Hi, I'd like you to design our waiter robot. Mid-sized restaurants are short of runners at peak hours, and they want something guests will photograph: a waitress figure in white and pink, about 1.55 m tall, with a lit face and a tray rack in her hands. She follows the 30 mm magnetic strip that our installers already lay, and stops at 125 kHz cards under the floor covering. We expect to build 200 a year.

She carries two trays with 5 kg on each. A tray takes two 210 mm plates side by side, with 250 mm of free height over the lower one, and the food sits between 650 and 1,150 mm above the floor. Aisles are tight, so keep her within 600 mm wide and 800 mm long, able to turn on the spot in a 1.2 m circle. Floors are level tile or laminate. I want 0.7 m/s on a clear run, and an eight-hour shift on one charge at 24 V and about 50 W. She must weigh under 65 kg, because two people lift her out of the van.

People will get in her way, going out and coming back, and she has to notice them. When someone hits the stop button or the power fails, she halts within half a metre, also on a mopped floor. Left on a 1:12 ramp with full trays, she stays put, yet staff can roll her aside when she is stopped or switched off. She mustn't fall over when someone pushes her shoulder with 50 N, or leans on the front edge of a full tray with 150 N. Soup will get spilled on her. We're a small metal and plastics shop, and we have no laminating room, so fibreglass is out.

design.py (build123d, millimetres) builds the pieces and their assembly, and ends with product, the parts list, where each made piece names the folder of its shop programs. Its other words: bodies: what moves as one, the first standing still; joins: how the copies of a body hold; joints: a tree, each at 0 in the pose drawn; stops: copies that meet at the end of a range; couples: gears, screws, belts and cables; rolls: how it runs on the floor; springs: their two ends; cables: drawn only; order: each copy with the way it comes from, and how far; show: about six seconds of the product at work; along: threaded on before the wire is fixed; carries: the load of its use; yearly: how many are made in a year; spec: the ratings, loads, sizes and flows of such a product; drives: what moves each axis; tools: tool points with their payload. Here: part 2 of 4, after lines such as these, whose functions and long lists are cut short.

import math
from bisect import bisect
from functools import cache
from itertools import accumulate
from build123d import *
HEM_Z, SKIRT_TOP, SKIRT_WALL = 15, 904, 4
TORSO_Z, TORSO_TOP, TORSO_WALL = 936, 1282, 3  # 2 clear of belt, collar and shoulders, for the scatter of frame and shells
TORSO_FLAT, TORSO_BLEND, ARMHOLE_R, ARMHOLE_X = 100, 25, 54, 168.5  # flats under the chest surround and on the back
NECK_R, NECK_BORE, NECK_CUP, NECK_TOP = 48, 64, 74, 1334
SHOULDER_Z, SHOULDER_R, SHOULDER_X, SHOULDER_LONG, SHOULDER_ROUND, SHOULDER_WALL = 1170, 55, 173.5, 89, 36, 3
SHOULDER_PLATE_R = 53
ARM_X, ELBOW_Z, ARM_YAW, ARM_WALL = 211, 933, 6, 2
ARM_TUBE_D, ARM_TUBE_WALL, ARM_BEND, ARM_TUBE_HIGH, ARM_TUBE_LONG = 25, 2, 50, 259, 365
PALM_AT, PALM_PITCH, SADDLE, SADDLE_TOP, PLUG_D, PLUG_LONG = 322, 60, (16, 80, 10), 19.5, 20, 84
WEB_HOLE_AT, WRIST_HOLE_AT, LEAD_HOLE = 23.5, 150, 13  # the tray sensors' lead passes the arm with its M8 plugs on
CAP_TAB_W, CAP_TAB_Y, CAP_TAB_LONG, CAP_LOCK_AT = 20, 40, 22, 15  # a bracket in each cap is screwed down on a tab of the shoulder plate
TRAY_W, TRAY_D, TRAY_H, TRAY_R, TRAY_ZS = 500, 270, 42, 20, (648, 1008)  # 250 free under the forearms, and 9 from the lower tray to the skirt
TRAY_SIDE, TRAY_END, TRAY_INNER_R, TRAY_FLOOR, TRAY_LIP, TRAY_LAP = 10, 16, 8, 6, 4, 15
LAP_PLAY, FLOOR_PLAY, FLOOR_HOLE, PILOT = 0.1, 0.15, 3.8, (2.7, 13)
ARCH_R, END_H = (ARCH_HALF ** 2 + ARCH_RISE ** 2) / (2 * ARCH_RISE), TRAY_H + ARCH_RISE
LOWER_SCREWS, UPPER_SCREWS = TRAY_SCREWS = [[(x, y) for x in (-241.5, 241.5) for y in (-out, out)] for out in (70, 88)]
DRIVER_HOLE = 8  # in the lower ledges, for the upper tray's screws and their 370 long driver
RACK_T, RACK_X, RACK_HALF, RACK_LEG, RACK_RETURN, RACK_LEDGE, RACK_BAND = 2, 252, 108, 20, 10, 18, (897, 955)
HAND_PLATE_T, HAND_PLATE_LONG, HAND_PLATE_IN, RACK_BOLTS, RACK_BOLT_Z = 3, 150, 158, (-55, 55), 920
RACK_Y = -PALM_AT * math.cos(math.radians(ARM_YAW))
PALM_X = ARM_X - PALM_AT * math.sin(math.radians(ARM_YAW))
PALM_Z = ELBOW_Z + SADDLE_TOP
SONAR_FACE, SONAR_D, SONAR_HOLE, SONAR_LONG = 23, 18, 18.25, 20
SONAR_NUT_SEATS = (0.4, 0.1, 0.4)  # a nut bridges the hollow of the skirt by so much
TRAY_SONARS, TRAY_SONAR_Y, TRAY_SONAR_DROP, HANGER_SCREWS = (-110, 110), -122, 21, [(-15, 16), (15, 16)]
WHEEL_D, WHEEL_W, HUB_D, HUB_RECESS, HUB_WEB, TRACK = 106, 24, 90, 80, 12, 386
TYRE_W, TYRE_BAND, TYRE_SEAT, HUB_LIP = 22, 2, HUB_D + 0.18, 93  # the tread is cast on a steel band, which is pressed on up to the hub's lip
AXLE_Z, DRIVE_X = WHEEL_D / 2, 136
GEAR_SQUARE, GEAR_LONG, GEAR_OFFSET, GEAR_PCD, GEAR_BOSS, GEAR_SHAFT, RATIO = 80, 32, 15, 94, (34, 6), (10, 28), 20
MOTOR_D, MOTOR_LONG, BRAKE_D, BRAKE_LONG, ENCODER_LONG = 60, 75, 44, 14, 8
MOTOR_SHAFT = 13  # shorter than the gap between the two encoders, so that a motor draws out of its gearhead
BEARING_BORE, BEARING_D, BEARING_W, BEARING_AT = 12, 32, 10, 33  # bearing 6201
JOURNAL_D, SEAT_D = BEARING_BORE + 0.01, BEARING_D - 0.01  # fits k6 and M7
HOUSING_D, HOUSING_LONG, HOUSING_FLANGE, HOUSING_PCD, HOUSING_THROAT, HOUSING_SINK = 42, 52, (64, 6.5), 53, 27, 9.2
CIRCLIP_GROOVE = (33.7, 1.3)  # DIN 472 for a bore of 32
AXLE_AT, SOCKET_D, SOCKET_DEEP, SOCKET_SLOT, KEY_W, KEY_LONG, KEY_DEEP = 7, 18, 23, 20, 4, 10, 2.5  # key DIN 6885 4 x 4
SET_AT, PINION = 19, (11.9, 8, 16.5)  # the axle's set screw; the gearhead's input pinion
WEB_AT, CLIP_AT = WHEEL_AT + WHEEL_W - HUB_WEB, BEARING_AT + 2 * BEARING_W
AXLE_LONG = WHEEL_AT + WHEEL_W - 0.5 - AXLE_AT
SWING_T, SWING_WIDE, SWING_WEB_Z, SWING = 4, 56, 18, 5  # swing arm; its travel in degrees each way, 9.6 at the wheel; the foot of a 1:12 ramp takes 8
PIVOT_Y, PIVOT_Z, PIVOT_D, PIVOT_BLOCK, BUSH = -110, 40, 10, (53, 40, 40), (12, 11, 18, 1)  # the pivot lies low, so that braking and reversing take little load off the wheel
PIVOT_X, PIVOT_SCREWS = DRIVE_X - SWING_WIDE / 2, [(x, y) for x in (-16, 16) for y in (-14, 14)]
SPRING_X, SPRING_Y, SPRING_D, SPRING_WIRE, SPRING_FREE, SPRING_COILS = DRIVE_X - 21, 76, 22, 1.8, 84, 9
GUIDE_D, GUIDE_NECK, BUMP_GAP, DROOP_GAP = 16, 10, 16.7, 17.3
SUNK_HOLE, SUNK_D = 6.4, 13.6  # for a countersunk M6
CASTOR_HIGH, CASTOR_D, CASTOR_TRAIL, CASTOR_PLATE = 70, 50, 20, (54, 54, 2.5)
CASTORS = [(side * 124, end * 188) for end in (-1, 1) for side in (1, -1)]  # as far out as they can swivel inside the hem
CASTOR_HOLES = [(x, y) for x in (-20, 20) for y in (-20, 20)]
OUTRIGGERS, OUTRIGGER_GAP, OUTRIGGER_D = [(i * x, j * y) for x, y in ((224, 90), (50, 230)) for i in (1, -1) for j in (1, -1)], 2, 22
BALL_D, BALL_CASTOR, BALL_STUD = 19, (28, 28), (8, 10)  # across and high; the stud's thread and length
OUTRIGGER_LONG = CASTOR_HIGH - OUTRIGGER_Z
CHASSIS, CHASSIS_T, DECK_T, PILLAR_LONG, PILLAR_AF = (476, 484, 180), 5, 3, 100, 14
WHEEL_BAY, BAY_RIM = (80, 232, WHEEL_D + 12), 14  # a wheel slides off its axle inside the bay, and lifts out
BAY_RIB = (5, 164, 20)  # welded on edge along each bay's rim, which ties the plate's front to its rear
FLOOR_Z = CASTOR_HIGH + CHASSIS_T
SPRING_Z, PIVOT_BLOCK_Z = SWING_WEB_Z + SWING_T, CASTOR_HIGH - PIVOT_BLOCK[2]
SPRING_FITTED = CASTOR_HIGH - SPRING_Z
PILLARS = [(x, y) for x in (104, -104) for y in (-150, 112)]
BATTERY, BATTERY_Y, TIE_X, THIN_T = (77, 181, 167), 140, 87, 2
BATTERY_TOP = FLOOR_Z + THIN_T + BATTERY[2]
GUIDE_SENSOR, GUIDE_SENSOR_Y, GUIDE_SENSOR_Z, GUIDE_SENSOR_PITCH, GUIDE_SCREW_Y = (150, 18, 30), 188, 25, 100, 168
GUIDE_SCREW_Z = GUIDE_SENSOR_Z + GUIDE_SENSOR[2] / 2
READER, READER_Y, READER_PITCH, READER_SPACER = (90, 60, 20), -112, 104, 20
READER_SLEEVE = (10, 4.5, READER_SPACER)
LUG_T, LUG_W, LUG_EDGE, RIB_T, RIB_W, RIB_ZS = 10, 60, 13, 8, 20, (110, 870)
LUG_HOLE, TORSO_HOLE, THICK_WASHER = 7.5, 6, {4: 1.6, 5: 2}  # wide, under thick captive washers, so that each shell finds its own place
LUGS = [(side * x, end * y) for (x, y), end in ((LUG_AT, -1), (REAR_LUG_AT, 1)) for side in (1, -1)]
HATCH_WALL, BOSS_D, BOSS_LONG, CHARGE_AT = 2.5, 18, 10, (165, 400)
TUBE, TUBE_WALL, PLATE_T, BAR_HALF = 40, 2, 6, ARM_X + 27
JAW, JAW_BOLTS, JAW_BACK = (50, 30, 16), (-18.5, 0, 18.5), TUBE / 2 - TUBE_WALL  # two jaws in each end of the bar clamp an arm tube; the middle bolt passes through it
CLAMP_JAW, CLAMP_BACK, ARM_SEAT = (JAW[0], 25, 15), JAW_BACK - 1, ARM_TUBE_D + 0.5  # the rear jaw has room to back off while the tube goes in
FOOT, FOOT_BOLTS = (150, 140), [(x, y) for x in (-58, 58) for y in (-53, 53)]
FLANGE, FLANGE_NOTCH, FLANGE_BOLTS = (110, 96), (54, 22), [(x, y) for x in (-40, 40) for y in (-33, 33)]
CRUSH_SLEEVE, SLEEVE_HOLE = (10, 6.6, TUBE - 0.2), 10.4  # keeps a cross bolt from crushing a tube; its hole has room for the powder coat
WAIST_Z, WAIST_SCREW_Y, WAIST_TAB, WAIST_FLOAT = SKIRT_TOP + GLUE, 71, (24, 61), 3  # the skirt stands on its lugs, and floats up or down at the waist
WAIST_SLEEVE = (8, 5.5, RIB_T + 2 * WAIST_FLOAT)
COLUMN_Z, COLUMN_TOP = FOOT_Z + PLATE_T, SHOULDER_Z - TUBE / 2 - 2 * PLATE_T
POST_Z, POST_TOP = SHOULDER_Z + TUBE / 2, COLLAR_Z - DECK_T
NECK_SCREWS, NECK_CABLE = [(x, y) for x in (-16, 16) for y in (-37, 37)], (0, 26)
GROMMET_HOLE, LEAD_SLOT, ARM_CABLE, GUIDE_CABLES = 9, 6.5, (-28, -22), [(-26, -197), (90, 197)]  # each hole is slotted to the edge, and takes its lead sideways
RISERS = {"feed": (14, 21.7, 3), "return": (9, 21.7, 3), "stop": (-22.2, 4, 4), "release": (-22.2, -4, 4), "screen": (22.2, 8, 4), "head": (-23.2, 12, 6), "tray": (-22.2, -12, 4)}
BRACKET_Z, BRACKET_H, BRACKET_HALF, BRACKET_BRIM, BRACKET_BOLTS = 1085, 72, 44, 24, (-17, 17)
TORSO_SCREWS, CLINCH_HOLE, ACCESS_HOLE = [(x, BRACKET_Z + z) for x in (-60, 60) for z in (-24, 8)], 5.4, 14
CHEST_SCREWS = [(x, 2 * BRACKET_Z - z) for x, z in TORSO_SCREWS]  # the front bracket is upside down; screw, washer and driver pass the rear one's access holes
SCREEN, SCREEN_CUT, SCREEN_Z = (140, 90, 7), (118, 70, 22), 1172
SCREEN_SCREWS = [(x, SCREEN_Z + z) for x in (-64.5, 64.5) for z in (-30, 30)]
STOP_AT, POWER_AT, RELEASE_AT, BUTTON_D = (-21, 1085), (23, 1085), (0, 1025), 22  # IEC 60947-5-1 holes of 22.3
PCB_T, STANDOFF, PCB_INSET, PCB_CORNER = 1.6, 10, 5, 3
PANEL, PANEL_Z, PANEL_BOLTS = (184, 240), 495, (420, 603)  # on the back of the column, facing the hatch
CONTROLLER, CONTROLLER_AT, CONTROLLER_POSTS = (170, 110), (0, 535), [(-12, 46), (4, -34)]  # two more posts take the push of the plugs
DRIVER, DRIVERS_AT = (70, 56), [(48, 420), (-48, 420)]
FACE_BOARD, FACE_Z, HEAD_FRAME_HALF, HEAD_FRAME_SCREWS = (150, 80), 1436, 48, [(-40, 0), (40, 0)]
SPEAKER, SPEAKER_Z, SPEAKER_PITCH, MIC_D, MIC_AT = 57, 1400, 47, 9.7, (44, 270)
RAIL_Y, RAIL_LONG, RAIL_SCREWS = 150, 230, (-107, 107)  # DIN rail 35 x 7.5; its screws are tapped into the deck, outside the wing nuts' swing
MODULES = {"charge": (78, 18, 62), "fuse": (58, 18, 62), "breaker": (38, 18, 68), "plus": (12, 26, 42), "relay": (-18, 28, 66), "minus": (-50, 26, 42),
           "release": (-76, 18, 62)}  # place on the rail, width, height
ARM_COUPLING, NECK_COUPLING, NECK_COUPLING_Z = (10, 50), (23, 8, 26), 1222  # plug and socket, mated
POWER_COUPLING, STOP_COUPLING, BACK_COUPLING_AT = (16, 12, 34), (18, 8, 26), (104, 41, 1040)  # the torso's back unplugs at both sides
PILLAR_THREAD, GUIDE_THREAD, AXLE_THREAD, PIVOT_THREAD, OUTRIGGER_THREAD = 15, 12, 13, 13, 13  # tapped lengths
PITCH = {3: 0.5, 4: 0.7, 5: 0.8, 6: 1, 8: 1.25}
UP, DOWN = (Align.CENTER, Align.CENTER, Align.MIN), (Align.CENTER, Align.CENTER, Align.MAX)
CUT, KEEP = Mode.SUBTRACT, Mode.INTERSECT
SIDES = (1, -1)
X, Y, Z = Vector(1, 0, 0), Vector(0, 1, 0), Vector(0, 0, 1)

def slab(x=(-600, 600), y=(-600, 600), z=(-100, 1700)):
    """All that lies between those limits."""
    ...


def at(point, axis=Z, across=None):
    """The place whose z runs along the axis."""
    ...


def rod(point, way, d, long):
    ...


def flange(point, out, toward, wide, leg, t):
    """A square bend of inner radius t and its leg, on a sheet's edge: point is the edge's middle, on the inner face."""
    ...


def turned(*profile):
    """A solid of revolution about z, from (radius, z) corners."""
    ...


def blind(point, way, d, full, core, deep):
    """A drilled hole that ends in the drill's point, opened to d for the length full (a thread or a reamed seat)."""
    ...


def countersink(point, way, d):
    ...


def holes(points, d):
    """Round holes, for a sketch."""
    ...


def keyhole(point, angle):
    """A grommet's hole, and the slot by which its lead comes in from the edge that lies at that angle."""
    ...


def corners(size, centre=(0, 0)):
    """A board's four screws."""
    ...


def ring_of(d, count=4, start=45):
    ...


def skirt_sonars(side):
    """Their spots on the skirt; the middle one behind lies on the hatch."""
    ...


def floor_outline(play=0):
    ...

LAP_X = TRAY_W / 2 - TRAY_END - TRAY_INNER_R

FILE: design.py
def make_tray_side():
    with BuildPart() as p:
        add(slab((LAP_PLAY - LAP_X, LAP_X - LAP_PLAY), (TRAY_D / 2 - TRAY_SIDE, TRAY_D / 2), (0, TRAY_H)))
        add([slab(x=sorted((side * (LAP_X - TRAY_LAP - LAP_PLAY), side * TRAY_W)), z=(TRAY_H / 2 - LAP_PLAY, TRAY_H)) for side in SIDES], mode=CUT)
        extrude(floor_outline(), TRAY_FLOOR, dir=Z, mode=CUT)
    return p.part


HANGER_SPOTS = [(x0 + x, TRAY_SONAR_Y + y) for x0 in TRAY_SONARS for x, y in HANGER_SCREWS]


def make_tray_floor(screws):
    with BuildPart() as p:
        with BuildSketch():
            add(floor_outline(FLOOR_PLAY))
            add(holes(screws, FLOOR_HOLE), mode=CUT)
        extrude(amount=TRAY_FLOOR)
    return p.part


def make_upper_floor():
    return make_tray_floor(UPPER_SCREWS)


def make_lower_floor():
    return make_tray_floor(LOWER_SCREWS + HANGER_SPOTS)


def make_side_frame():
    """In y and z, with its inner face at x = 0: two legs with returns, a band for the hand plate, and a ledge under each tray."""
    t, low, high = RACK_T, TRAY_ZS[0] + RACK_T, TRAY_ZS[1] - 2 * RACK_T
    legs = (TRAY_ZS[0] + END_H + 4, high - 10)
    with BuildPart() as p:
        with BuildSketch(Plane.YZ):
            with Locations((0, (low + high) / 2)):
                Rectangle(2 * RACK_HALF, high - low)
            for z0, z1 in ((low + 22, RACK_BAND[0]), (RACK_BAND[1], high - 16)):
                with Locations((0, (z0 + z1) / 2)):
                    RectangleRounded(2 * (RACK_HALF - RACK_LEG), z1 - z0, 10, mode=CUT)
            add(holes([(y, RACK_BOLT_Z) for y in RACK_BOLTS], 5.5), mode=CUT)
        extrude(amount=t)
        add([flange((0, side * RACK_HALF, sum(legs) / 2), Y * side, -X, legs[1] - legs[0], RACK_RETURN, t) for side in SIDES])
        add([flange((0, 0, z), way, -X, 2 * RACK_HALF - 16, RACK_LEDGE, t) for z, way in ((low, -Z), (high, Z))])
        for spots, z, d in ((LOWER_SCREWS, TRAY_ZS[0], 4), (UPPER_SCREWS, TRAY_ZS[1], 4), (UPPER_SCREWS, TRAY_ZS[0], DRIVER_HOLE)):
            add([rod((x - RACK_X, y, z - t), Z, d, t) for x, y in spots if x > 0], mode=CUT)
    return p.part


def make_hand_plate():
    """Lies on the palm saddle, with slots for the arm's yaw, and turns down against the side frame."""
    t, edge = HAND_PLATE_T, RACK_X - 2 * HAND_PLATE_T
    with BuildPart() as p:
        with BuildSketch() as s:
            with Locations((HAND_PLATE_IN, 0)):
                Rectangle(edge - HAND_PLATE_IN, HAND_PLATE_LONG, align=(Align.MIN, Align.CENTER))
            fillet(s.vertices().group_by(Axis.X)[0], 12)
            with Locations((PALM_X, -PALM_PITCH / 2), (PALM_X, PALM_PITCH / 2)):
                SlotOverall(15, 7, mode=CUT)
        extrude(amount=t)
        add(flange((edge, 0, 0), X, -Z, HAND_PLATE_LONG, PALM_Z - t - RACK_BAND[0], t))
        add([rod((edge, y, RACK_BOLT_Z - PALM_Z), X, 5.5, 10) for y in RACK_BOLTS], mode=CUT)
    return p.part


def make_sonar_hanger():
    """Under the tray's floor (z = 0), with its face at y = 0."""
    t = THIN_T
    with BuildPart() as p:
        with BuildSketch(Plane.XY.offset(-t)):
            with Locations((0, 2 * t)):
                Rectangle(16, 10, align=(Align.CENTER, Align.MIN))
            with Locations((0, HANGER_SCREWS[0][1])):
                RectangleRounded(42, 14, 4)
            add(holes(HANGER_SCREWS, 3.4), mode=CUT)
        extrude(amount=t)
        add(flange((0, 2 * t, -t), -Y, -Z, 16, 10, t))
        with BuildSketch(Plane.XZ.offset(-t)):
            with Locations((0, -TRAY_SONAR_DROP)):
                Circle(12.5)
        extrude(amount=t)
        add(rod((0, 0, -TRAY_SONAR_DROP), Y, SONAR_HOLE, t), mode=CUT)
    return p.part


# ---------------------------------------------------------------- base frame

def flat(sketch, t):
    with BuildPart() as p:
        extrude(sketch, t, dir=Z)
    return p.part


CASTOR_SPOTS = [(x0 + x, y0 + y) for x0, y0 in CASTORS for x, y in CASTOR_HOLES]
PIVOT_SPOTS = [(side * PIVOT_X + x, PIVOT_Y + y) for side in SIDES for x, y in PIVOT_SCREWS]
GUIDE_SPOTS = [(x, side * GUIDE_SCREW_Y) for side in (-1, 1) for x in (-30, 30)]
READER_SPOTS = [(side * READER_PITCH / 2, READER_Y) for side in SIDES]
TIE_SPOTS = [(side * TIE_X, BATTERY_Y) for side in SIDES]
SPRING_SPOTS = [(side * SPRING_X, SPRING_Y) for side in SIDES]
BOARD_SPOTS = [spot for centre in DRIVERS_AT for spot in corners(DRIVER, centre)] + corners(CONTROLLER, CONTROLLER_AT) + [(CONTROLLER_AT[0] - x, CONTROLLER_AT[1] + z) for x, z in CONTROLLER_POSTS]
RAIL_SPOTS = [(x, RAIL_Y) for x in RAIL_SCREWS]


def make_chassis():
    inner, outer, long = WHEEL_BAY
    with BuildSketch() as s:
        RectangleRounded(*CHASSIS)
        RectangleRounded(2 * (outer + BAY_RIM), long + 2 * BAY_RIM, BAY_RIM)
        with BuildSketch(mode=CUT) as bay:
            Rectangle(2 * DRIVE_X, MOTOR_D + 12)
            with GridLocations(inner + outer, 0, 2, 1):
                Rectangle(outer - inner, long)
            fillet(bay.vertices(), 8)
        with Locations((0, READER_Y)):
            RectangleRounded(READER[0] - 10, READER[1] + 10, 8, mode=CUT)  # keeps steel away from the card reader's coil
        with Locations(*[(x, y + 1) for x, y in SPRING_SPOTS]):
            SlotOverall(GUIDE_NECK + 8, GUIDE_NECK + 2, rotation=90, mode=CUT)
        for spots, d in ((CASTOR_SPOTS + PIVOT_SPOTS, 5.5), (GUIDE_SPOTS + READER_SPOTS, 4), (LUGS, 5), (PILLARS + TIE_SPOTS, 6.6), (OUTRIGGERS, SUNK_HOLE)):
            add(holes(spots, d), mode=CUT)
        add([keyhole(spot, angle) for spot, angle in zip(GUIDE_CABLES, (-90, 115))], mode=CUT)
    with BuildPart() as p:
        extrude(s.sketch, CHASSIS_T, dir=Z)
        add([countersink((x, y, CHASSIS_T), -Z, SUNK_D) for x, y in OUTRIGGERS], mode=CUT)
    return p.part


def make_bay_rib():
    with BuildPart() as p:
        Box(*BAY_RIB, align=UP)
    return p.part


def make_middle_deck():
    """Ties the pillars at half height; forked round the batteries."""
    (x, front), (_, rear) = PILLARS[:2]
    with BuildSketch() as s:
        with Locations((0, (front + rear) / 2)):
            Rectangle(2 * x + 32, rear - front + 32)
        with Locations((0, BATTERY_Y - BATTERY[1] / 2 - 7)):
            Rectangle(2 * BATTERY[0] + 8, 200, align=(Align.CENTER, Align.MIN), mode=CUT)
        fillet(s.vertices(), 8)
        with Locations((0, -2)):
            RectangleRounded(130, 44, 12, mode=CUT)
        add(holes(PILLARS, 6.6), mode=CUT)
    return flat(s.sketch, DECK_T)


def make_top_deck():
    t, wide, long = DECK_T, 250, 390
    with BuildPart() as p:
        with BuildSketch():
            Rectangle(wide, long)
            with Locations((0, 90)):
                RectangleRounded(130, 24, 8, mode=CUT)
            for spots, d in ((PILLARS, 6.6), (FOOT_BOLTS, 9), (RAIL_SPOTS, 4)):
                add(holes(spots, d), mode=CUT)
        extrude(amount=t)
        add([flange((side * wide / 2, 0, 0), X * side, -Z, long, 20, t) for side in SIDES])
    return p.part


def make_board_panel():
    """Carries the controller and both drivers."""
    with BuildSketch() as s:
        RectangleRounded(*PANEL, 6)
        add(holes([(-x, z - PANEL_Z) for x, z in BOARD_SPOTS], 4.2) + holes([(0, z - PANEL_Z) for z in PANEL_BOLTS], 6.6), mode=CUT)
    return flat(s.sketch, THIN_T)


def tapped(point, way, d, long):
    """A blind thread with three pitches of drilled hole beyond it."""
    pitch = PITCH[d]
    return blind(point, way, d, long, round(d - pitch, 1), long + 3 * pitch)


def make_pillar():
    with BuildPart() as p:
        with BuildSketch():
            RegularPolygon(PILLAR_AF / 2, 6, major_radius=False)
        extrude(amount=PILLAR_LONG)
        add([tapped((0, 0, 0), Z, 6, PILLAR_THREAD), tapped((0, 0, PILLAR_LONG), -Z, 6, PILLAR_THREAD)], mode=CUT)
    return p.part


def make_outrigger():
    """Hangs under the chassis and carries a ball castor; aluminium, for the guide sensors' sake."""
    with BuildPart() as p:
        Cylinder(OUTRIGGER_D / 2, OUTRIGGER_LONG, align=UP)
        chamfer(p.edges().filter_by(GeomType.CIRCLE), 0.5)
        add([tapped((0, 0, 0), Z, BALL_STUD[0], OUTRIGGER_THREAD), tapped((0, 0, OUTRIGGER_LONG), -Z, 6, OUTRIGGER_THREAD)], mode=CUT)
    return p.part


def make_battery_tray():
    t, wide, long = THIN_T, BATTERY[0] + 0.5, BATTERY[1] / 2 + 0.5
    with BuildPart() as p:
        with BuildSketch():
            Rectangle(2 * wide, 2 * long)
            RectangleRounded(2 * TIE_X + 18, 24, 4)
            add(holes([(x, 0) for x, _ in TIE_SPOTS], 6.6), mode=CUT)
            RectangleRounded(110, 130, 10, mode=CUT)
        extrude(amount=t)
        add([flange((0, side * long, t), Y * side, Z, 2 * wide - 30, 10, t) for side in SIDES])
        add([flange((side * wide, 52, t), X * side, Z, 56, 10, t) for side in SIDES])
    return p.part


def make_battery_bar():
    with BuildSketch() as s:
        RectangleRounded(2 * TIE_X + 22, 30, 6)
        add(holes([(x, 0) for x, _ in TIE_SPOTS], 6.6), mode=CUT)
    return flat(s.sketch, CHASSIS_T)


def make_guide_bracket():
    """Aluminium, so that the sensor sees only the strip. Under the chassis (z = 0); the sensor lies against y = 0, on slots that set its height."""
    t, wide, reach = THIN_T, GUIDE_SENSOR_PITCH + 24, GUIDE_SENSOR_Y - GUIDE_SCREW_Y
    with BuildPart() as p:
        with BuildSketch(Plane.XY.offset(-t)):
            with Locations((0, 2 * t)):
                Rectangle(wide, reach + 6, align=(Align.CENTER, Align.MIN))
            add(holes([(x, reach) for x, _ in GUIDE_SPOTS[:2]], 4.5), mode=CUT)
        extrude(amount=t)
        add(flange((0, 2 * t, -t), -Y, -Z, wide, CASTOR_HIGH - GUIDE_SENSOR_Z - 2 * t - 2, t))
        with BuildSketch(Plane.XZ):
            with Locations(*[(side * GUIDE_SENSOR_PITCH / 2, GUIDE_SCREW_Z - CASTOR_HIGH) for side in SIDES]):
                SlotOverall(14, 4.5, rotation=90)
        extrude(amount=-t, mode=CUT)
    return p.part


def make_sleeve(outer, inner, long):
    with BuildPart() as p:
        Cylinder(outer / 2, long, align=UP)
        Hole(inner / 2)
    return p.part


def make_reader_spacer():
    return make_sleeve(*READER_SLEEVE)


# ---------------------------------------------------------------- drives

GEAR_SCREWS = [(x, y + GEAR_OFFSET) for x, y in ring_of(GEAR_PCD)]


def make_left_swing_arm():
    """A channel in the robot's own coordinates, with its web underneath: the outer cheek carries the drive, both cheeks the pivot, the web the spring."""
    t, nose, ear, tail = SWING_T, PIVOT_Y - 20, PIVOT_Y + 24, SPRING_Y + 14
    low, rim, top, wide, inner = SPRING_Z + t, PIVOT_Z + 16, AXLE_Z + GEAR_OFFSET + GEAR_SQUARE / 2 + 3, GEAR_SQUARE / 2 + 8, DRIVE_X - SWING_WIDE
    with BuildPart() as p:
        with BuildSketch(Plane.YZ.offset(DRIVE_X)) as cheek:
            Polygon((nose, low), (tail, low), (tail, PIVOT_Z + 6), (wide, PIVOT_Z + 6), (wide, top), (-wide, top), (-wide, rim), (nose, rim), align=None)
            fillet(cheek.vertices().filter_by(lambda v: v.Y > low + 1), 6)
            with Locations((0, AXLE_Z)):
                Circle(GEAR_BOSS[0] / 2 + 0.25, mode=CUT)
                add(holes(GEAR_SCREWS, 5.5) + holes(ring_of(HOUSING_PCD), 4.5), mode=CUT)
        extrude(amount=t)
        with BuildSketch(Plane.XY.offset(SWING_WEB_Z)):
            Polygon((inner + t, nose), (DRIVE_X - t, nose), (DRIVE_X - t, tail), (SPRING_X - 16, tail), (SPRING_X - 16, ear + 30), (inner + t, ear + 10), align=None)
            add(holes(SPRING_SPOTS[:1], 4.5), mode=CUT)
        extrude(amount=t)
        add(flange((DRIVE_X - t, (nose + tail) / 2, SPRING_Z), X, Z, tail - nose, 0, t))
        add(flange((inner + t, (nose + ear) / 2, SPRING_Z), -X, Z, ear - nose, rim - low, t))
        add([countersink((DRIVE_X, y, AXLE_Z + z), X, HOUSING_SINK) for y, z in ring_of(HOUSING_PCD)], mode=CUT)
        add(countersink((SPRING_X, SPRING_Y, SWING_WEB_Z), Z, HOUSING_SINK), mode=CUT)
        add(rod((inner - t, PIVOT_Y, PIVOT_Z), X, PIVOT_D, SWING_WIDE + 2 * t), mode=CUT)
    return p.part


def make_right_swing_arm():
    with BuildPart() as p:
        add(mirror(make_left_swing_arm(), Plane.YZ, mode=Mode.PRIVATE))
    return p.part


def make_pivot_block():
    """Hangs under the chassis."""
    with BuildPart() as p:
        Box(*PIVOT_BLOCK, align=UP)
        add(rod((-PIVOT_BLOCK[0] / 2, 0, PIVOT_Z - PIVOT_BLOCK_Z), X, BUSH[0], PIVOT_BLOCK[0]), mode=CUT)
        chamfer(p.edges().filter_by(GeomType.CIRCLE), 0.5)
        add([tapped((x, y, PIVOT_BLOCK[2]), -Z, 5, PIVOT_THREAD) for x, y in PIVOT_SCREWS], mode=CUT)
    return p.part


PIN_GRIP = SWING_WIDE + 2 * SWING_T + 0.8
PIN_GROOVE = (8, 1.05)  # DIN 6799


def pin_profile():
    """From its tip down to its head, as the lathe sees it."""
    r, tip = PIVOT_D / 2 - 0.02, PIN_GRIP + 4.5
    return [(r - 0.8, tip), (r, tip - 0.8), (r, 0), (7, 0), (7, -3)]


def make_pivot_pin():
    with BuildPart() as p:
        add(turned((0, pin_profile()[0][1]), *pin_profile(), (0, -3)))
        add(make_sleeve(12, PIN_GROOVE[0], PIN_GROOVE[1]).moved(Location((0, 0, PIN_GRIP))), mode=CUT)
    return p.part


GUIDE_SHOULDER = SPRING_FITTED - BUMP_GAP
GUIDE_LONG = SPRING_FITTED + CHASSIS_T + DROOP_GAP


def guide_profile():
    return [(GUIDE_NECK / 2 - 0.5, GUIDE_LONG), (GUIDE_NECK / 2, GUIDE_LONG - 0.5), (GUIDE_NECK / 2, GUIDE_SHOULDER), (GUIDE_D / 2, GUIDE_SHOULDER), (GUIDE_D / 2, 0)]


def make_spring_guide():
    """Stands on the swing arm and passes a slot in the chassis. Its shoulder stops the arm on a bump, the washer on its end when the wheel drops."""
    with BuildPart() as p:
        add(turned((0, GUIDE_LONG), *guide_profile(), (0, 0)))
        add([tapped((0, 0, 0), Z, 4, GUIDE_THREAD), tapped((0, 0, GUIDE_LONG), -Z, 6, GUIDE_THREAD)], mode=CUT)
    return p.part


def make_spring():
    return make_sleeve(SPRING_D, SPRING_D - 2 * SPRING_WIRE, SPRING_FITTED)


def housing_outside():
    r, (flange_d, flange_t) = HOUSING_D / 2, HOUSING_FLANGE
    return [(r - 0.5, HOUSING_LONG), (r, HOUSING_LONG - 0.5), (r, flange_t), (flange_d / 2, flange_t), (flange_d / 2, 0)]


def housing_seat():
    r, floor = SEAT_D / 2, BEARING_AT - SWING_T
    return [(r + 0.5, HOUSING_LONG), (r, HOUSING_LONG - 0.5), (r, floor), (HOUSING_THROAT / 2, floor)]


def housing_pilot():
    r, deep = GEAR_BOSS[0] / 2 + 0.025, GEAR_BOSS[1] - SWING_T + 0.5
    return [(r + 0.4, 0), (r, 0.4), (r, deep), (HOUSING_THROAT / 2, deep)]


def make_bearing_housing():
    """Located on the gearhead's boss."""
    with BuildPart() as p:
        add(turned(*housing_outside(), *housing_pilot(), *housing_seat()[::-1]))
        add(rod((0, 0, CLIP_AT - SWING_T), Z, *CIRCLIP_GROOVE), mode=CUT)
        add(rod((0, 0, SET_AT - SWING_T), X, 5, HOUSING_D), mode=CUT)  # way in for the axle's set screw
        with Locations(*ring_of(HOUSING_PCD)):
            Hole(4 / 2)
    return p.part


KEY_AT = WEB_AT + HUB_WEB / 2 - 0.5


def axle_profile():
    r, shoulder = JOURNAL_D / 2, BEARING_AT - AXLE_AT
    return [(r - 0.5, AXLE_LONG), (r, AXLE_LONG - 0.5), (r, shoulder), (SOCKET_D / 2, shoulder), (SOCKET_D / 2, 0)]


def make_axle():
    """Its slotted socket takes the gearhead's keyed shaft."""
    with BuildPart() as p:
        add(turned((0, AXLE_LONG), *axle_profile(), (0, 0)))
        add([blind((0, 0, 0), Z, GEAR_SHAFT[0], SOCKET_DEEP - 1, GEAR_SHAFT[0] - 0.2, SOCKET_DEEP), tapped((0, 0, AXLE_LONG), -Z, 5, AXLE_THREAD)], mode=CUT)
        add(rod((0, 0, SET_AT - AXLE_AT), X, 4, SOCKET_D), mode=CUT)
        with BuildSketch(Plane.XZ.offset(-3)):
            SlotOverall(2 * SOCKET_SLOT, KEY_W, rotation=90)
        extrude(amount=-SOCKET_D, mode=CUT)
        with BuildSketch(Plane.XZ.offset(KEY_DEEP - BEARING_BORE / 2)):
            with Locations((0, KEY_AT - AXLE_AT)):
                SlotOverall(KEY_LONG, KEY_W, rotation=90)
        extrude(amount=-KEY_W, mode=CUT)
    return p.part


SPACER = (17, BEARING_BORE + 0.1, WEB_AT - CLIP_AT)
HUB_BORE, HUB_KEYWAY = BEARING_BORE + 0.03, BEARING_BORE / 2 + 1.8


def make_wheel_spacer():
    return make_sleeve(*SPACER)


def hub_recess():
    """From the open side, which is z = 0."""
    r, deep = HUB_RECESS / 2, WHEEL_W - HUB_WEB
    return [(r + 0.5, 0), (r, 0.5), (r, deep), (HUB_BORE / 2 + 0.4, deep), (HUB_BORE / 2, deep + 0.4)]


def hub_outside():
    r = TYRE_SEAT / 2
    return [(r - 1, 0), (r, 1), (r, TYRE_W), (HUB_LIP / 2, TYRE_W), (HUB_LIP / 2, WHEEL_W)]


def make_wheel_hub():
    """Dished, so that the tread runs over the bearings."""
    with BuildPart() as p:
        add(turned(*hub_outside()[::-1], *hub_recess(), (HUB_BORE / 2, WHEEL_W)))
        add(slab((0, HUB_KEYWAY), (-KEY_W / 2, KEY_W / 2)), mode=CUT)
    return p.part


# ---------------------------------------------------------------- column and shoulder frame

def square_tube(long):
    with BuildPart() as p:
        with BuildSketch():
            RectangleRounded(TUBE, TUBE, 2 * TUBE_WALL)
            RectangleRounded(TUBE - 2 * TUBE_WALL, TUBE - 2 * TUBE_WALL, TUBE_WALL, mode=CUT)
        extrude(amount=long)
    return p.part


def column_holes():
    return [((0, -TUBE / 2, z - COLUMN_Z), Y, SLEEVE_HOLE, TUBE + 5) for z in (*PANEL_BOLTS, *(BRACKET_Z + z for z in BRACKET_BOLTS))]


def make_column():
    with BuildPart() as p:
        add(square_tube(COLUMN_TOP - COLUMN_Z))
        add([rod(*hole) for hole in column_holes()], mode=CUT)
    return p.part


def make_column_foot():
    with BuildSketch() as s:
        RectangleRounded(*FOOT, 14)
        add(holes(FOOT_BOLTS, 9) + holes([(0, 0)], 20), mode=CUT)
    return flat(s.sketch, PLATE_T)


def make_column_flange():
    """One is welded on the column, one under the shoulder bar; the harness and the neck screws' driver pass through the notches."""
    with BuildSketch() as s:
        RectangleRounded(*FLANGE, 8)
        with GridLocations(0, FLANGE[1], 1, 2):
            RectangleRounded(FLANGE_NOTCH[0], 2 * FLANGE_NOTCH[1], 8, mode=CUT)
        add(holes(FLANGE_BOLTS, 9), mode=CUT)
    return flat(s.sketch, PLATE_T)


def make_waist_tab():
    """Stands out from the column's face, which is y = 0."""
    with BuildSketch() as s:
        Rectangle(*WAIST_TAB, align=(Align.CENTER, Align.MAX))
        fillet(s.vertices().group_by(Axis.Y)[0], 8)
        add(holes([(0, TUBE / 2 - WAIST_SCREW_Y)], 5), mode=CUT)
    return flat(s.sketch, PLATE_T)


def make_crush_sleeve():
    return make_sleeve(*CRUSH_SLEEVE)


def make_waist_sleeve():
    return make_sleeve(*WAIST_SLEEVE)


def bar_holes():
    """The bar lies along z, with y up and x to the rear: the post's vent, the arm tubes, and the jaws' bolts, whose heads pass the rear wall."""
    middle, r = BAR_HALF, TUBE / 2
    return ([((0, r, middle), -Y, 9, 8)] + [((0, r, middle + side * ARM_X), -Y, ARM_SEAT, TUBE + 10) for side in SIDES]
            + [((wall * r, 0, middle + side * ARM_X + x), -X * wall, d, 8) for wall, d in ((1, 11), (-1, 6.6)) for side in SIDES for x in JAW_BOLTS])


def make_jaw(size, back):
    """Its seat lies about y. The bolts' heads bear on the clamp jaw, and draw it, the tube and the shoulder jaw against the bar's front wall."""
    with BuildPart() as p:
        with Locations((0, 0, back)):
            Box(*size, align=DOWN)
        Cylinder(ARM_TUBE_D / 2, size[1], rotation=(90, 0, 0), mode=CUT)
        with Locations(*[(x, 0) for x in JAW_BOLTS]):
            Hole(6.6 / 2)
    return p.part


def make_shoulder_jaw():
    return make_jaw(JAW, JAW_BACK)


def make_clamp_jaw():
    return make_jaw(CLAMP_JAW, CLAMP_BACK)


def make_shoulder_bar():
    with BuildPart() as p:
        add(square_tube(2 * BAR_HALF))
        add([rod(*hole) for hole in bar_holes()], mode=CUT)
    return p.part


def make_shoulder_plate():
    """Centres the cap. The tab for the cap's bracket is folded inward out of its notch."""
    t, root = DECK_T, CAP_TAB_Y - 2 * DECK_T
    with BuildPart() as p:
        with BuildSketch():
            Circle(SHOULDER_PLATE_R)
            RectangleRounded(TUBE + 0.3, TUBE + 0.3, 2 * TUBE_WALL, mode=CUT)
            add(keyhole(ARM_CABLE, 210), mode=CUT)
            with Locations((0, root - t)):
                Rectangle(CAP_TAB_W + 2 * t, SHOULDER_PLATE_R, align=(Align.CENTER, Align.MIN), mode=CUT)
                Rectangle(CAP_TAB_W, t, align=(Align.CENTER, Align.MIN))
        extrude(amount=t)
        add(flange((0, root, 0), Y, -Z, CAP_TAB_W, CAP_TAB_LONG - 2 * t, t))
        add(rod((0, CAP_TAB_Y, t - CAP_LOCK_AT), -Y, 4, t), mode=CUT)
    return p.part


def make_neck_post():
    with BuildPart() as p:
        add(square_tube(POST_TOP - POST_Z))
    return p.part


def make_neck_plate():
    with BuildSketch() as s:
        Circle(NECK_R)
        add([holes(NECK_SCREWS, 5.5), keyhole(NECK_CABLE, 90)], mode=CUT)
    return flat(s.sketch, DECK_T)


def make_torso_bracket():
    """A hat from the column's face (y = 0) to the torso's flat."""
    t, reach, half_w = THIN_T, TORSO_FLAT - TORSO_WALL - TUBE / 2, BRACKET_HALF
    with BuildPart() as p:
        add(slab((t - half_w, half_w - t), (0, t), (-BRACKET_H / 2, BRACKET_H / 2)))
        for side in SIDES:
            add(flange((side * (half_w - t), t, 0), X * side, Y, BRACKET_H, reach - 4 * t, t))
            add(flange((side * (half_w + t), reach - 2 * t, 0), Y, X * side, BRACKET_H, BRACKET_BRIM, t))
        add([rod((0, 0, z), Y, 6.6, t) for z in BRACKET_BOLTS], mode=CUT)
        add([rod((x, reach - t, z - BRACKET_Z), Y, d, t) for spots, d in ((TORSO_SCREWS, CLINCH_HOLE), (CHEST_SCREWS, ACCESS_HOLE)) for x, z in spots], mode=CUT)
    return p.part


# ---------------------------------------------------------------- boards

def make_board(size, posts=()):
    with BuildSketch() as s:
        RectangleRounded(*size, PCB_CORNER)
        add(holes([*corners(size), *posts], 3.2), mode=CUT)
    return flat(s.sketch, PCB_T)


def make_controller_board():
    return make_board(CONTROLLER, CONTROLLER_POSTS)


def make_driver_board():
    return make_board(DRIVER)


def make_face_board():
    return make_board(FACE_BOARD)


# ---------------------------------------------------------------- bought units; a drive's parts lie along z, y up

MOTOR_FACE = -GEAR_LONG
MOTOR_TAIL = MOTOR_FACE - MOTOR_LONG
BRAKE_TAIL = MOTOR_TAIL - BRAKE_LONG


def make_gearhead():
    with BuildPart() as p:
        with BuildSketch():
            with Locations((0, GEAR_OFFSET)):
                RectangleRounded(GEAR_SQUARE, GEAR_SQUARE, 6)
        extrude(amount=-GEAR_LONG)
        Cylinder(GEAR_BOSS[0] / 2, GEAR_BOSS[1], align=UP)
        add([rod((0, GEAR_OFFSET - 6, -GEAR_LONG + 4), Z, 58, GEAR_LONG - 8), rod((0, 0, -5), Z, GEAR_SHAFT[0] + 0.06, 20), rod((0, GEAR_OFFSET, -GEAR_LONG), Z, 12, 5)], mode=CUT)
        add([rod((x, y, z), Z, 5, 12) for x, y in GEAR_SCREWS for z in (-12, -GEAR_LONG)], mode=CUT)
    return p.part


def make_gearhead_shaft():
    """With its last gear and its key."""
    with BuildPart() as p:
        add(turned((0, -13), (19, -13), (19, -4.1), (GEAR_SHAFT[0] / 2 - 0.01, -4.1), (GEAR_SHAFT[0] / 2 - 0.01, GEAR_SHAFT[1]), (0, GEAR_SHAFT[1])))
        add(slab((-KEY_W / 2 + 0.01, KEY_W / 2 - 0.01), (0, GEAR_SHAFT[0] / 2 + 1.5), (AXLE_AT + 1, AXLE_AT + SOCKET_SLOT - 3)))
    return p.part

def make_gearhead_pinion():
    return make_sleeve(*PINION)


def make_motor():
    with BuildPart() as p:
        with BuildSketch(Plane.XY.offset(MOTOR_FACE)):
            RectangleRounded(GEAR_SQUARE, GEAR_SQUARE, 6)
            add(holes(ring_of(GEAR_PCD), 5.5), mode=CUT)
        extrude(amount=-8)
        add(rod((0, 0, MOTOR_TAIL), Z, MOTOR_D, MOTOR_LONG))
        add([rod((0, 0, MOTOR_TAIL + 8), Z, 41, MOTOR_LONG - 16), rod((0, 0, MOTOR_TAIL), Z, 8.06, MOTOR_LONG)], mode=CUT)
    return p.part


def make_motor_rotor():
    """Armature and shaft, with the brake's disc and the encoder's magnet."""
    low, high, tail, nose = MOTOR_TAIL + 8.1, MOTOR_FACE - 8.1, BRAKE_TAIL - 4, MOTOR_FACE + MOTOR_SHAFT
    return turned((0, tail), (4, tail), (4, MOTOR_TAIL - 3), (16, MOTOR_TAIL - 3), (16, MOTOR_TAIL - 0.2), (4, MOTOR_TAIL - 0.2), (4, low), (11, low), (11, low + 12), (20, low + 12),
                  (20, high), (4, high), (4, nose), (0, nose))


def make_brake():
    """Its springs clamp the disc unless its coil is fed."""
    return turned((5, BRAKE_TAIL), (BRAKE_D / 2, BRAKE_TAIL), (BRAKE_D / 2, MOTOR_TAIL), (17, MOTOR_TAIL), (17, MOTOR_TAIL - 3.2), (5, MOTOR_TAIL - 3.2))


def make_encoder():
    r, end = BRAKE_D / 2 - 2, BRAKE_TAIL - ENCODER_LONG
    return turned((0, end), (r, end), (r, BRAKE_TAIL), (16, BRAKE_TAIL), (16, BRAKE_TAIL - 5), (0, BRAKE_TAIL - 5))


def make_tyre():
    with BuildPart() as p:
        Cylinder(WHEEL_D / 2, TYRE_W, align=UP)
        fillet(p.edges().filter_by(GeomType.CIRCLE), 3)
        Hole(HUB_D / 2 + TYRE_BAND)
    return p.part


def make_tyre_band():
    return make_sleeve(HUB_D + 2 * TYRE_BAND, HUB_D, TYRE_W)


def make_inner_ring():
    return make_sleeve(18.4, BEARING_BORE, BEARING_W)


def make_outer_ring():
    with BuildPart() as p:
        add(make_sleeve(BEARING_D, 18.5, BEARING_W))
        add([rod((0, 0, z), Z, 26, 0.3) for z in (0, BEARING_W - 0.3)], mode=CUT)
    return p.part


def make_circlip():
    with BuildPart() as p:
        add(make_sleeve(CIRCLIP_GROOVE[0], 28, 1.2))
        add(slab((-3, 3), (0, 30)), mode=CUT)
    return p.part


def make_key():
    with BuildSketch() as s:
        SlotOverall(KEY_LONG, KEY_W)
    return flat(s.sketch, KEY_W)


def make_bush():
    seat, long, flange_d, flange_t = BUSH
    r, outer = PIVOT_D / 2 + 0.02, seat + 0.04
    return turned((r, flange_t), (flange_d / 2, flange_t), (flange_d / 2, 0), (outer / 2, 0), (outer / 2, -long), (r, -long))


def make_e_clip():
    with BuildPart() as p:
        add(make_sleeve(16, PIN_GROOVE[0], 1))
        add(slab((0, 10), (-3.3, 3.3)), mode=CUT)
    return p.part


def make_castor_plate():
    """With the upper race and the king pin; its top is z = 0."""
    with BuildPart() as p:
        with BuildSketch():
            RectangleRounded(*CASTOR_PLATE[:2], 5)
            add(holes(CASTOR_HOLES, 5.5), mode=CUT)
        extrude(amount=-CASTOR_PLATE[2])
        add(turned((0, -2), (19, -2), (19, -9), (5, -9), (5, -14.1), (9, -14.1), (9, -16), (0, -16)))
    return p.part


CASTOR_AXLE = CASTOR_D / 2 - CASTOR_HIGH


def make_castor_fork():
    with BuildPart() as p:
        add(turned((5.05, -9.05), (20, -9.05), (20, -14), (5.05, -14)))
        for x in (-13, 11):
            with BuildSketch(Plane.YZ.offset(x)):
                Polygon((-14, -13), (14, -13), (CASTOR_TRAIL + 8, CASTOR_AXLE), (CASTOR_TRAIL - 7, CASTOR_AXLE - 3), align=None)
                with Locations((CASTOR_TRAIL, CASTOR_AXLE)):
                    Circle(8)
            extrude(amount=2, dir=X)
        add(rod((-15, CASTOR_TRAIL, CASTOR_AXLE), X, 8, 30))
    return p.part


def make_castor_wheel():
    with BuildPart() as p:
        Cylinder(CASTOR_D / 2, 21.6)
        fillet(p.edges().filter_by(GeomType.CIRCLE), 4)
        Hole(8.1 / 2)
    return p.part


def make_ball_castor():
    """Its shoulder is z = 0, and the ball stands 4 out of its mouth."""
    (wide, high), (stud, long) = BALL_CASTOR, BALL_STUD
    with BuildPart() as p:
        add(turned((0, 4 - high), (BALL_D / 2, 4 - high), (wide / 2, 9 - high), (wide / 2, -6), (0, -6)))
        with BuildSketch():
            RegularPolygon(wide / 2 - 2, 6, major_radius=False)
        extrude(amount=-6)
        Cylinder(stud / 2, long, align=UP)
        with Locations((0, 0, BALL_D / 2 - high)):
            Sphere(BALL_D / 2 + 0.03, mode=CUT)
    return p.part


def make_castor_ball():
    with BuildPart() as p:
        Sphere(BALL_D / 2)
    return p.part


POLES, POST, LUG_TONGUE = {"plus": (22, 76), "minus": (-22, 76)}, (12, 3), (9, 1)  # a battery's terminals, with M5 inserts; what is screwed to them


def make_battery():
    with BuildPart() as p:
        Box(*BATTERY, align=UP)
        fillet(p.edges().filter_by(Axis.Z), 4)
        add([rod((x, y, BATTERY[2]), Z, *POST) for x, y in POLES.values()])
        add([rod((x, y, BATTERY[2] + POST[1]), -Z, 5, 10) for x, y in POLES.values()], mode=CUT)
    return p.part


def make_link_fuse():
    """Bridges the two inner posts, whose tops are z = 0."""
    pitch, (wide, thick) = BATTERY[0] - 2 * POLES["plus"][0], LUG_TONGUE
    with BuildPart() as p:
        with BuildSketch():
            SlotCenterToCenter(pitch, wide)
            with GridLocations(pitch, 0, 2, 1):
                Circle(5.3 / 2, mode=CUT)
        extrude(amount=thick)
        with Locations((0, 0, -2)):
            Box(15, 12, 8, align=UP)
    return p.part


def make_ring_terminal():
    """Its barrel points along x."""
    wide, thick = LUG_TONGUE
    with BuildPart() as p:
        Cylinder(wide / 2, thick, align=UP)
        add([slab((0, 9), (-2.5, 2.5), (0, thick)), rod((8, 0, 2.5), X, 5.5, 9)])
        Hole(5.3 / 2)
    return p.part


def make_terminal_boot():
    """Stands on the battery's lid and grips the post; the lead leaves along x."""
    grip, mouth = POST[0] / 2 - 0.1, LUG_TONGUE[0] / 2 + 0.5
    with BuildPart() as p:
        add(turned((grip, 0), (8.5, 0), (8.5, 10), (6.5, 12), (0, 12), (0, 10), (grip, 10)))
        add(slab((0, 10), (-mouth, mouth), (POST[1] - 0.5, POST[1] + 6)), mode=CUT)
    return p.part


def make_guide_sensor():
    """Its back is y = 0."""
    with BuildPart() as p:
        Box(*GUIDE_SENSOR, align=(Align.CENTER, Align.MAX, Align.MIN))
        fillet(p.edges().filter_by(Axis.X), 2)
        add([rod((side * GUIDE_SENSOR_PITCH / 2, 0, GUIDE_SENSOR[2] / 2), -Y, 4, 10) for side in SIDES], mode=CUT)
    return p.part


def make_card_reader():
    with BuildPart() as p:
        Box(*READER, align=DOWN)
        fillet(p.edges().filter_by(Axis.Z), 5)
        Box(READER_PITCH + 14, 20, 3, align=DOWN)
        with GridLocations(READER_PITCH, 0, 2, 1):
            Hole(4.5 / 2)
    return p.part


def make_sonar():
    r = SONAR_FACE / 2
    return turned((0, 2), (7, 2), (7, 2.5), (r - 1.5, 2.5), (r, 1), (r, 0), (SONAR_D / 2, 0), (SONAR_D / 2, -SONAR_LONG), (0, -SONAR_LONG))


def make_din_rail():
    with BuildPart() as p:
        with BuildSketch(Plane.YZ):
            Polygon((0, 0), (13.5, 0), (13.5, 6.5), (17.5, 6.5), (17.5, 7.5), (12.5, 7.5), (12.5, 1), (0, 1), align=None)
            mirror(about=Plane.YZ)
        extrude(amount=RAIL_LONG / 2, both=True)
        with Locations(*[(x, 0) for x in RAIL_SCREWS]):
            Hole(4.5 / 2)
    return p.part


MODULE_LONG, MODULE_SHOULDER = 78, 36


def make_module(name):
    """A unit that clips onto the rail, whose top is z = 0; its terminals are on its two shoulders."""
    _, wide, high = MODULES[name]
    with BuildPart() as p:
        add(slab((-wide / 2, wide / 2), (-MODULE_LONG / 2, MODULE_LONG / 2), (-5, MODULE_SHOULDER)))
        Box(wide, 45, high, align=UP)
        add(slab(y=(-17.5, 17.5), z=(-10, 0)), mode=CUT)
    return p.part


def make_screen():
    """The back of its bezel is z = 0."""
    with BuildPart() as p:
        Box(*SCREEN, align=UP)
        fillet(p.edges().filter_by(Axis.Z), 5)
        Box(*SCREEN_CUT, align=DOWN)
        fillet(p.edges().filter_by(Axis.Z).filter_by(lambda e: e.center().Z < 0), 6)
        add(slab((-54, 54), (-32, 32), (SCREEN[2] - 1, 20)), mode=CUT)
        add([rod((x, z - SCREEN_Z, 0), Z, 3, 6) for x, z in SCREEN_SCREWS], mode=CUT)
    return p.part


def make_stop_button():
    r = BUTTON_D / 2
    return turned((0, 30), (10, 29), (17, 26), (19, 22), (19, 19), (9, 17), (9, 11), (14.5, 11), (14.5, 0), (r, 0), (r, -18), (r - 1, -18), (r - 1, -44), (0, -44))


def make_power_switch():
    r = BUTTON_D / 2
    return turned((0, 3), (8, 3), (8, 2), (11.5, 2), (12.5, 0), (r, 0), (r, -18), (r - 1, -18), (r - 1, -36), (0, -36))


def make_charge_socket():
    return turned((0, -4), (6, -4), (6, 5), (7.5, 5), (7.5, 2), (9.5, 2), (9.5, 0), (8, 0), (8, -11), (5, -11), (5, -16), (0, -16))


def make_socket_cap():
    return turned((7.4, 2), (9.5, 2), (9.5, 7), (8.5, 8), (0, 8), (0, 6), (7.4, 6))


def make_arm_coupling():
    r, long = ARM_COUPLING[0] / 2, ARM_COUPLING[1]
    return turned((0, 0), (3, 0), (r - 0.5, 8), (r - 0.5, 19), (r, 19), (r, long - 19), (r - 0.5, long - 19), (r - 0.5, long - 8), (3, long), (0, long))


def make_coupling(size):
    with BuildPart() as p:
        Box(*size, align=UP)
        with Locations((0, size[1] / 2, size[2] / 2)):
            Box(6, 4, 16)  # the latch
    return p.part


def make_neck_coupling():
    return make_coupling(NECK_COUPLING)


def make_power_coupling():
    return make_coupling(POWER_COUPLING)


def make_stop_coupling():
    return make_coupling(STOP_COUPLING)


def make_loudspeaker():
    with BuildPart() as p:
        with BuildSketch():
            RectangleRounded(SPEAKER, SPEAKER, 5)
            with GridLocations(SPEAKER_PITCH, SPEAKER_PITCH, 2, 2):
                Circle(3.4 / 2, mode=CUT)
        extrude(amount=-2)
        add(turned((0, -2), (25, -2), (15, -12), (18, -12), (18, -24), (0, -24)))
        add(turned((0, 0), (24, 0), (8, -8), (0, -6)), mode=CUT)
    return p.part


def make_grommet():
    r = GROMMET_HOLE / 2 + 0.1
    return turned((3.3, 1), (5.7, 1), (5.7, 0), (r, 0), (r, -5), (3.3, -5))


def make_cable_tie():
    """Drawn round the column and the leads that run up it."""
    r, thick, wide = 2 * TUBE_WALL, 1.2, 4.8
    rounds = [(i * (TUBE / 2 - r), j * (TUBE / 2 - r), r) for i in SIDES for j in SIDES] + [(x, y, d / 2 + 0.1) for x, y, d in RISERS.values()]
    with BuildPart() as p:
        with BuildSketch():
            for grown, mode in ((thick, Mode.ADD), (0, CUT)):
                make_hull([Pos(x, y) * Edge.make_circle(radius + grown) for x, y, radius in rounds], mode=mode)
            with Locations((0, -TUBE / 2 - thick / 2)):
                Rectangle(7, 5, align=(Align.CENTER, Align.MAX))
        extrude(amount=wide)
    return p.part


def make_microphone():
    with BuildPart() as p:
        Cylinder(MIC_D / 2, 6)
    return p.part


# ---------------------------------------------------------------- standard parts

def screw(d, long, head, socket):
    """head: its outline from the rim up to the top; socket: across flats, or 0 for a cross recess."""
    top, tip = head[-1][1], min(0.12 * d, 0.6)
    with BuildPart() as p:
        add(turned((0, -long), (d / 2 - tip, -long), (d / 2, tip - long), (d / 2, 0), *head, (0, top)))
        with BuildSketch(Plane.XY.offset(top)):
            if socket:
                RegularPolygon(socket / 2, 6, major_radius=False)
            else:
                Rectangle(0.9 * d, 0.2 * d)
                Rectangle(0.2 * d, 0.9 * d)
        extrude(amount=-0.55 * top, mode=CUT)
    return p.part


@cache
def make_fastener(name):
    """A standard part by its catalogue name, such as ISO4762 M5x12."""
    kind, size = name.split()
    d, *rest = map(float, size.lstrip("M").split("x"))
    if kind == "ISO4762":
        r, socket = {4: (3.5, 3), 5: (4.25, 4), 6: (5, 5), 8: (6.5, 6)}[d]
        return screw(d, rest[0], [(r, 0), (r, 0.9 * d), (0.9 * r, d)], socket)
    if kind == "ISO7380":
        r, socket = {4: (3.8, 2.5), 5: (4.75, 3), 6: (5.25, 4)}[d]
        return screw(d, rest[0], [(r, 0), (r, 0.08 * d), (0.9 * r, 0.22 * d), (0.68 * r, 0.43 * d), (0.42 * r, 0.55 * d)], socket)
    if kind in ("ISO7045", "TAPPING"):
        return screw(d, rest[0], [(0.94 * d, 0), (0.94 * d, 0.4 * d), (0.6 * d, 0.8 * d)], 0)
    if kind in ("ISO4032", "ISO10511", "ISO4035"):
        flats = {3: 5.5, 4: 7, 5: 8, 6: 10, 8: 13, 16: 19, 18: 22, 22: 25}[d]
        high = {"ISO4032": {6: 5.2}, "ISO10511": {3: 2.4, 4: 3.2, 5: 4.7, 6: 5.2, 8: 6.8}, "ISO4035": {16: 3, 18: 4, 22: 4}}[kind][d]
        with BuildPart() as p:
            with BuildSketch():
                RegularPolygon(flats / 2, 6, major_radius=False)
            extrude(amount=high)
            if kind == "ISO10511":
                Cylinder(0.46 * flats, {3: 4, 4: 5, 5: 6.2, 6: 7, 8: 9.2}[d], align=UP)
            Hole(d / 2)
        return p.part
    if kind == "ISO10642":
        with BuildPart() as p:
            add(turned((0, -rest[0]), (0.4 * d, -rest[0]), (d / 2, 0.1 * d - rest[0]), (d / 2, -0.62 * d), (1.12 * d, 0), (0, 0)))
            with BuildSketch():
                RegularPolygon(0.3125 * d, 6, major_radius=False)
            extrude(amount=-0.4 * d, mode=CUT)
        return p.part
    if kind == "DIN315":
        with BuildPart() as p:
            Cone(d, 0.8 * d, 1.3 * d, align=UP)
            with BuildSketch(Plane.XZ):
                Polygon((0.8 * d, 0.4 * d), (2.5 * d, 1.9 * d), (2.5 * d, 2.3 * d), (1.7 * d, 2.6 * d), (0.7 * d, 1.3 * d), align=None)
                mirror(about=Plane.YZ)
            extrude(amount=0.2 * d, both=True)
            Hole(d / 2)
        return p.part
    if kind == "CLINCH":
        return turned((d / 2, -0.9), (CLINCH_HOLE / 2, -0.9), (CLINCH_HOLE / 2, 0), (3.95, 0), (3.95, 2), (d / 2, 2))
    if kind == "ISO4026":
        return turned((0, -rest[0]), (0.39 * d, -rest[0]), (d / 2, 0.12 * d - rest[0]), (d / 2, 0), (d / 4, 0), (d / 4, -1.5), (0, -1.5))
    if kind == "ISO7093":
        return make_sleeve(3 * d, d + 0.4, {4: 1, 5: 1.2, 6: 1.6}[d])
    if kind == "DIN7349":
        return make_sleeve(3 * d, d + 0.3, THICK_WASHER[d])
    if kind == "STANDOFF":
        return make_sleeve(4.2, d, rest[0])
    r = {"INSERT": d / 2 + 0.5, "ROD": d / 2}[kind]
    inner = d / 2 * (kind == "INSERT")
    return turned((inner, 0), (r, 0), (r, -rest[0]), (inner, -rest[0]))


# ---------------------------------------------------------------- places

DRIVES = [at((side * DRIVE_X, 0, AXLE_Z), X * side, Y * side) for side in SIDES]
ARMS = [Pos(side * ARM_X, 0, ELBOW_Z) * Rot(0, 0, -side * ARM_YAW) for side in SIDES]
SHOULDERS = [at((side * SHOULDER_X, 0, SHOULDER_Z), X * side, Y * side) for side in SIDES]
TURNED = [Rot(0, 0, 0), Rot(0, 0, 180)]
RACK = Pos(0, RACK_Y, 0)
FACE_FRAME_Y, SPEAKER_FRAME_Y = -HEAD_FRAME_HALF - THIN_T, HEAD_FRAME_HALF + THIN_T
SPEAKER_SPOTS = [(i * SPEAKER_PITCH / 2, SPEAKER_Z + j * SPEAKER_PITCH / 2) for i in SIDES for j in SIDES]
FACE_SPOTS = corners(FACE_BOARD, (0, FACE_Z))
WAIST_SPOTS = [(0, -side * WAIST_SCREW_Y) for side in SIDES]
BRACKET_SPOTS, PANEL_SPOTS = [(0, BRACKET_Z + z) for z in BRACKET_BOLTS], [(0, z) for z in PANEL_BOLTS]
SHOULDER_SPOTS = [(side * ARM_X + x, SHOULDER_Z) for side in SIDES for x in JAW_BOLTS]
BOARDS_Y, BRIM_Y = TUBE / 2 + STANDOFF, TORSO_FLAT - TORSO_WALL - THIN_T
POSTS = [(side * (BATTERY[0] / 2 + k * POLES["plus"][0]), BATTERY_Y + POLES["plus"][1]) for k in SIDES for side in SIDES]  # plus, minus, and the two that the link joins
POSTS_Z = BATTERY_TOP + POST[1]
SHOULDER_COUPLING = at((-100, -ARM_CABLE[0], SHOULDER_Z + ARM_CABLE[1]), -X)
WRIST_COUPLING = at((ARMS[1] * Pos(0, -WRIST_HOLE_AT, -50)).position, -Z)  # hangs behind the lower tray, clear of the food
BACK_COUPLINGS = [at((side * BACK_COUPLING_AT[0], *BACK_COUPLING_AT[1:]), Z, -Y * side) for side in SIDES]
LUG_PLACES = [at((x, y, FLOOR_Z + LUG_T / 2), Z * math.copysign(1, x * y), X * x) for x, y in LUGS]
PALMS = [arm * Pos(0, k * PALM_PITCH / 2 - PALM_AT, SADDLE_TOP + HAND_PLATE_T) for arm in ARMS for k in SIDES]


def over(spots, z, axis=Z):
    return [at((x, y, z), axis) for x, y in spots]


def across(spots, y, axis):
    return [at((x, y, z), axis) for x, z in spots]


def off(spot, by=0, way=1):
    """The place that stands so far outside a skin, looking out of it (or into it)."""
    return at(spot[0] + spot[1] * by, spot[1] * way)


def on_drives(spots, z, turn=Rot()):
    return [drive * Pos(x, y, z) * turn for drive in DRIVES for x, y in spots]


def on_posts(z):
    """Each place's x runs the way that its lead, or the link, leaves."""
    return [at((x, y, z), Z, X * way) for (x, y), way in zip(POSTS, (1, -1, -1, 1))]


def sonar_nuts(side):
    walls = (SKIRT_WALL, HATCH_WALL + 0.1 if side > 0 else SKIRT_WALL, SKIRT_WALL)
    return [off(spot, -wall - seat, -1) for spot, wall, seat in zip(skirt_sonars(side), walls, SONAR_NUT_SEATS)]
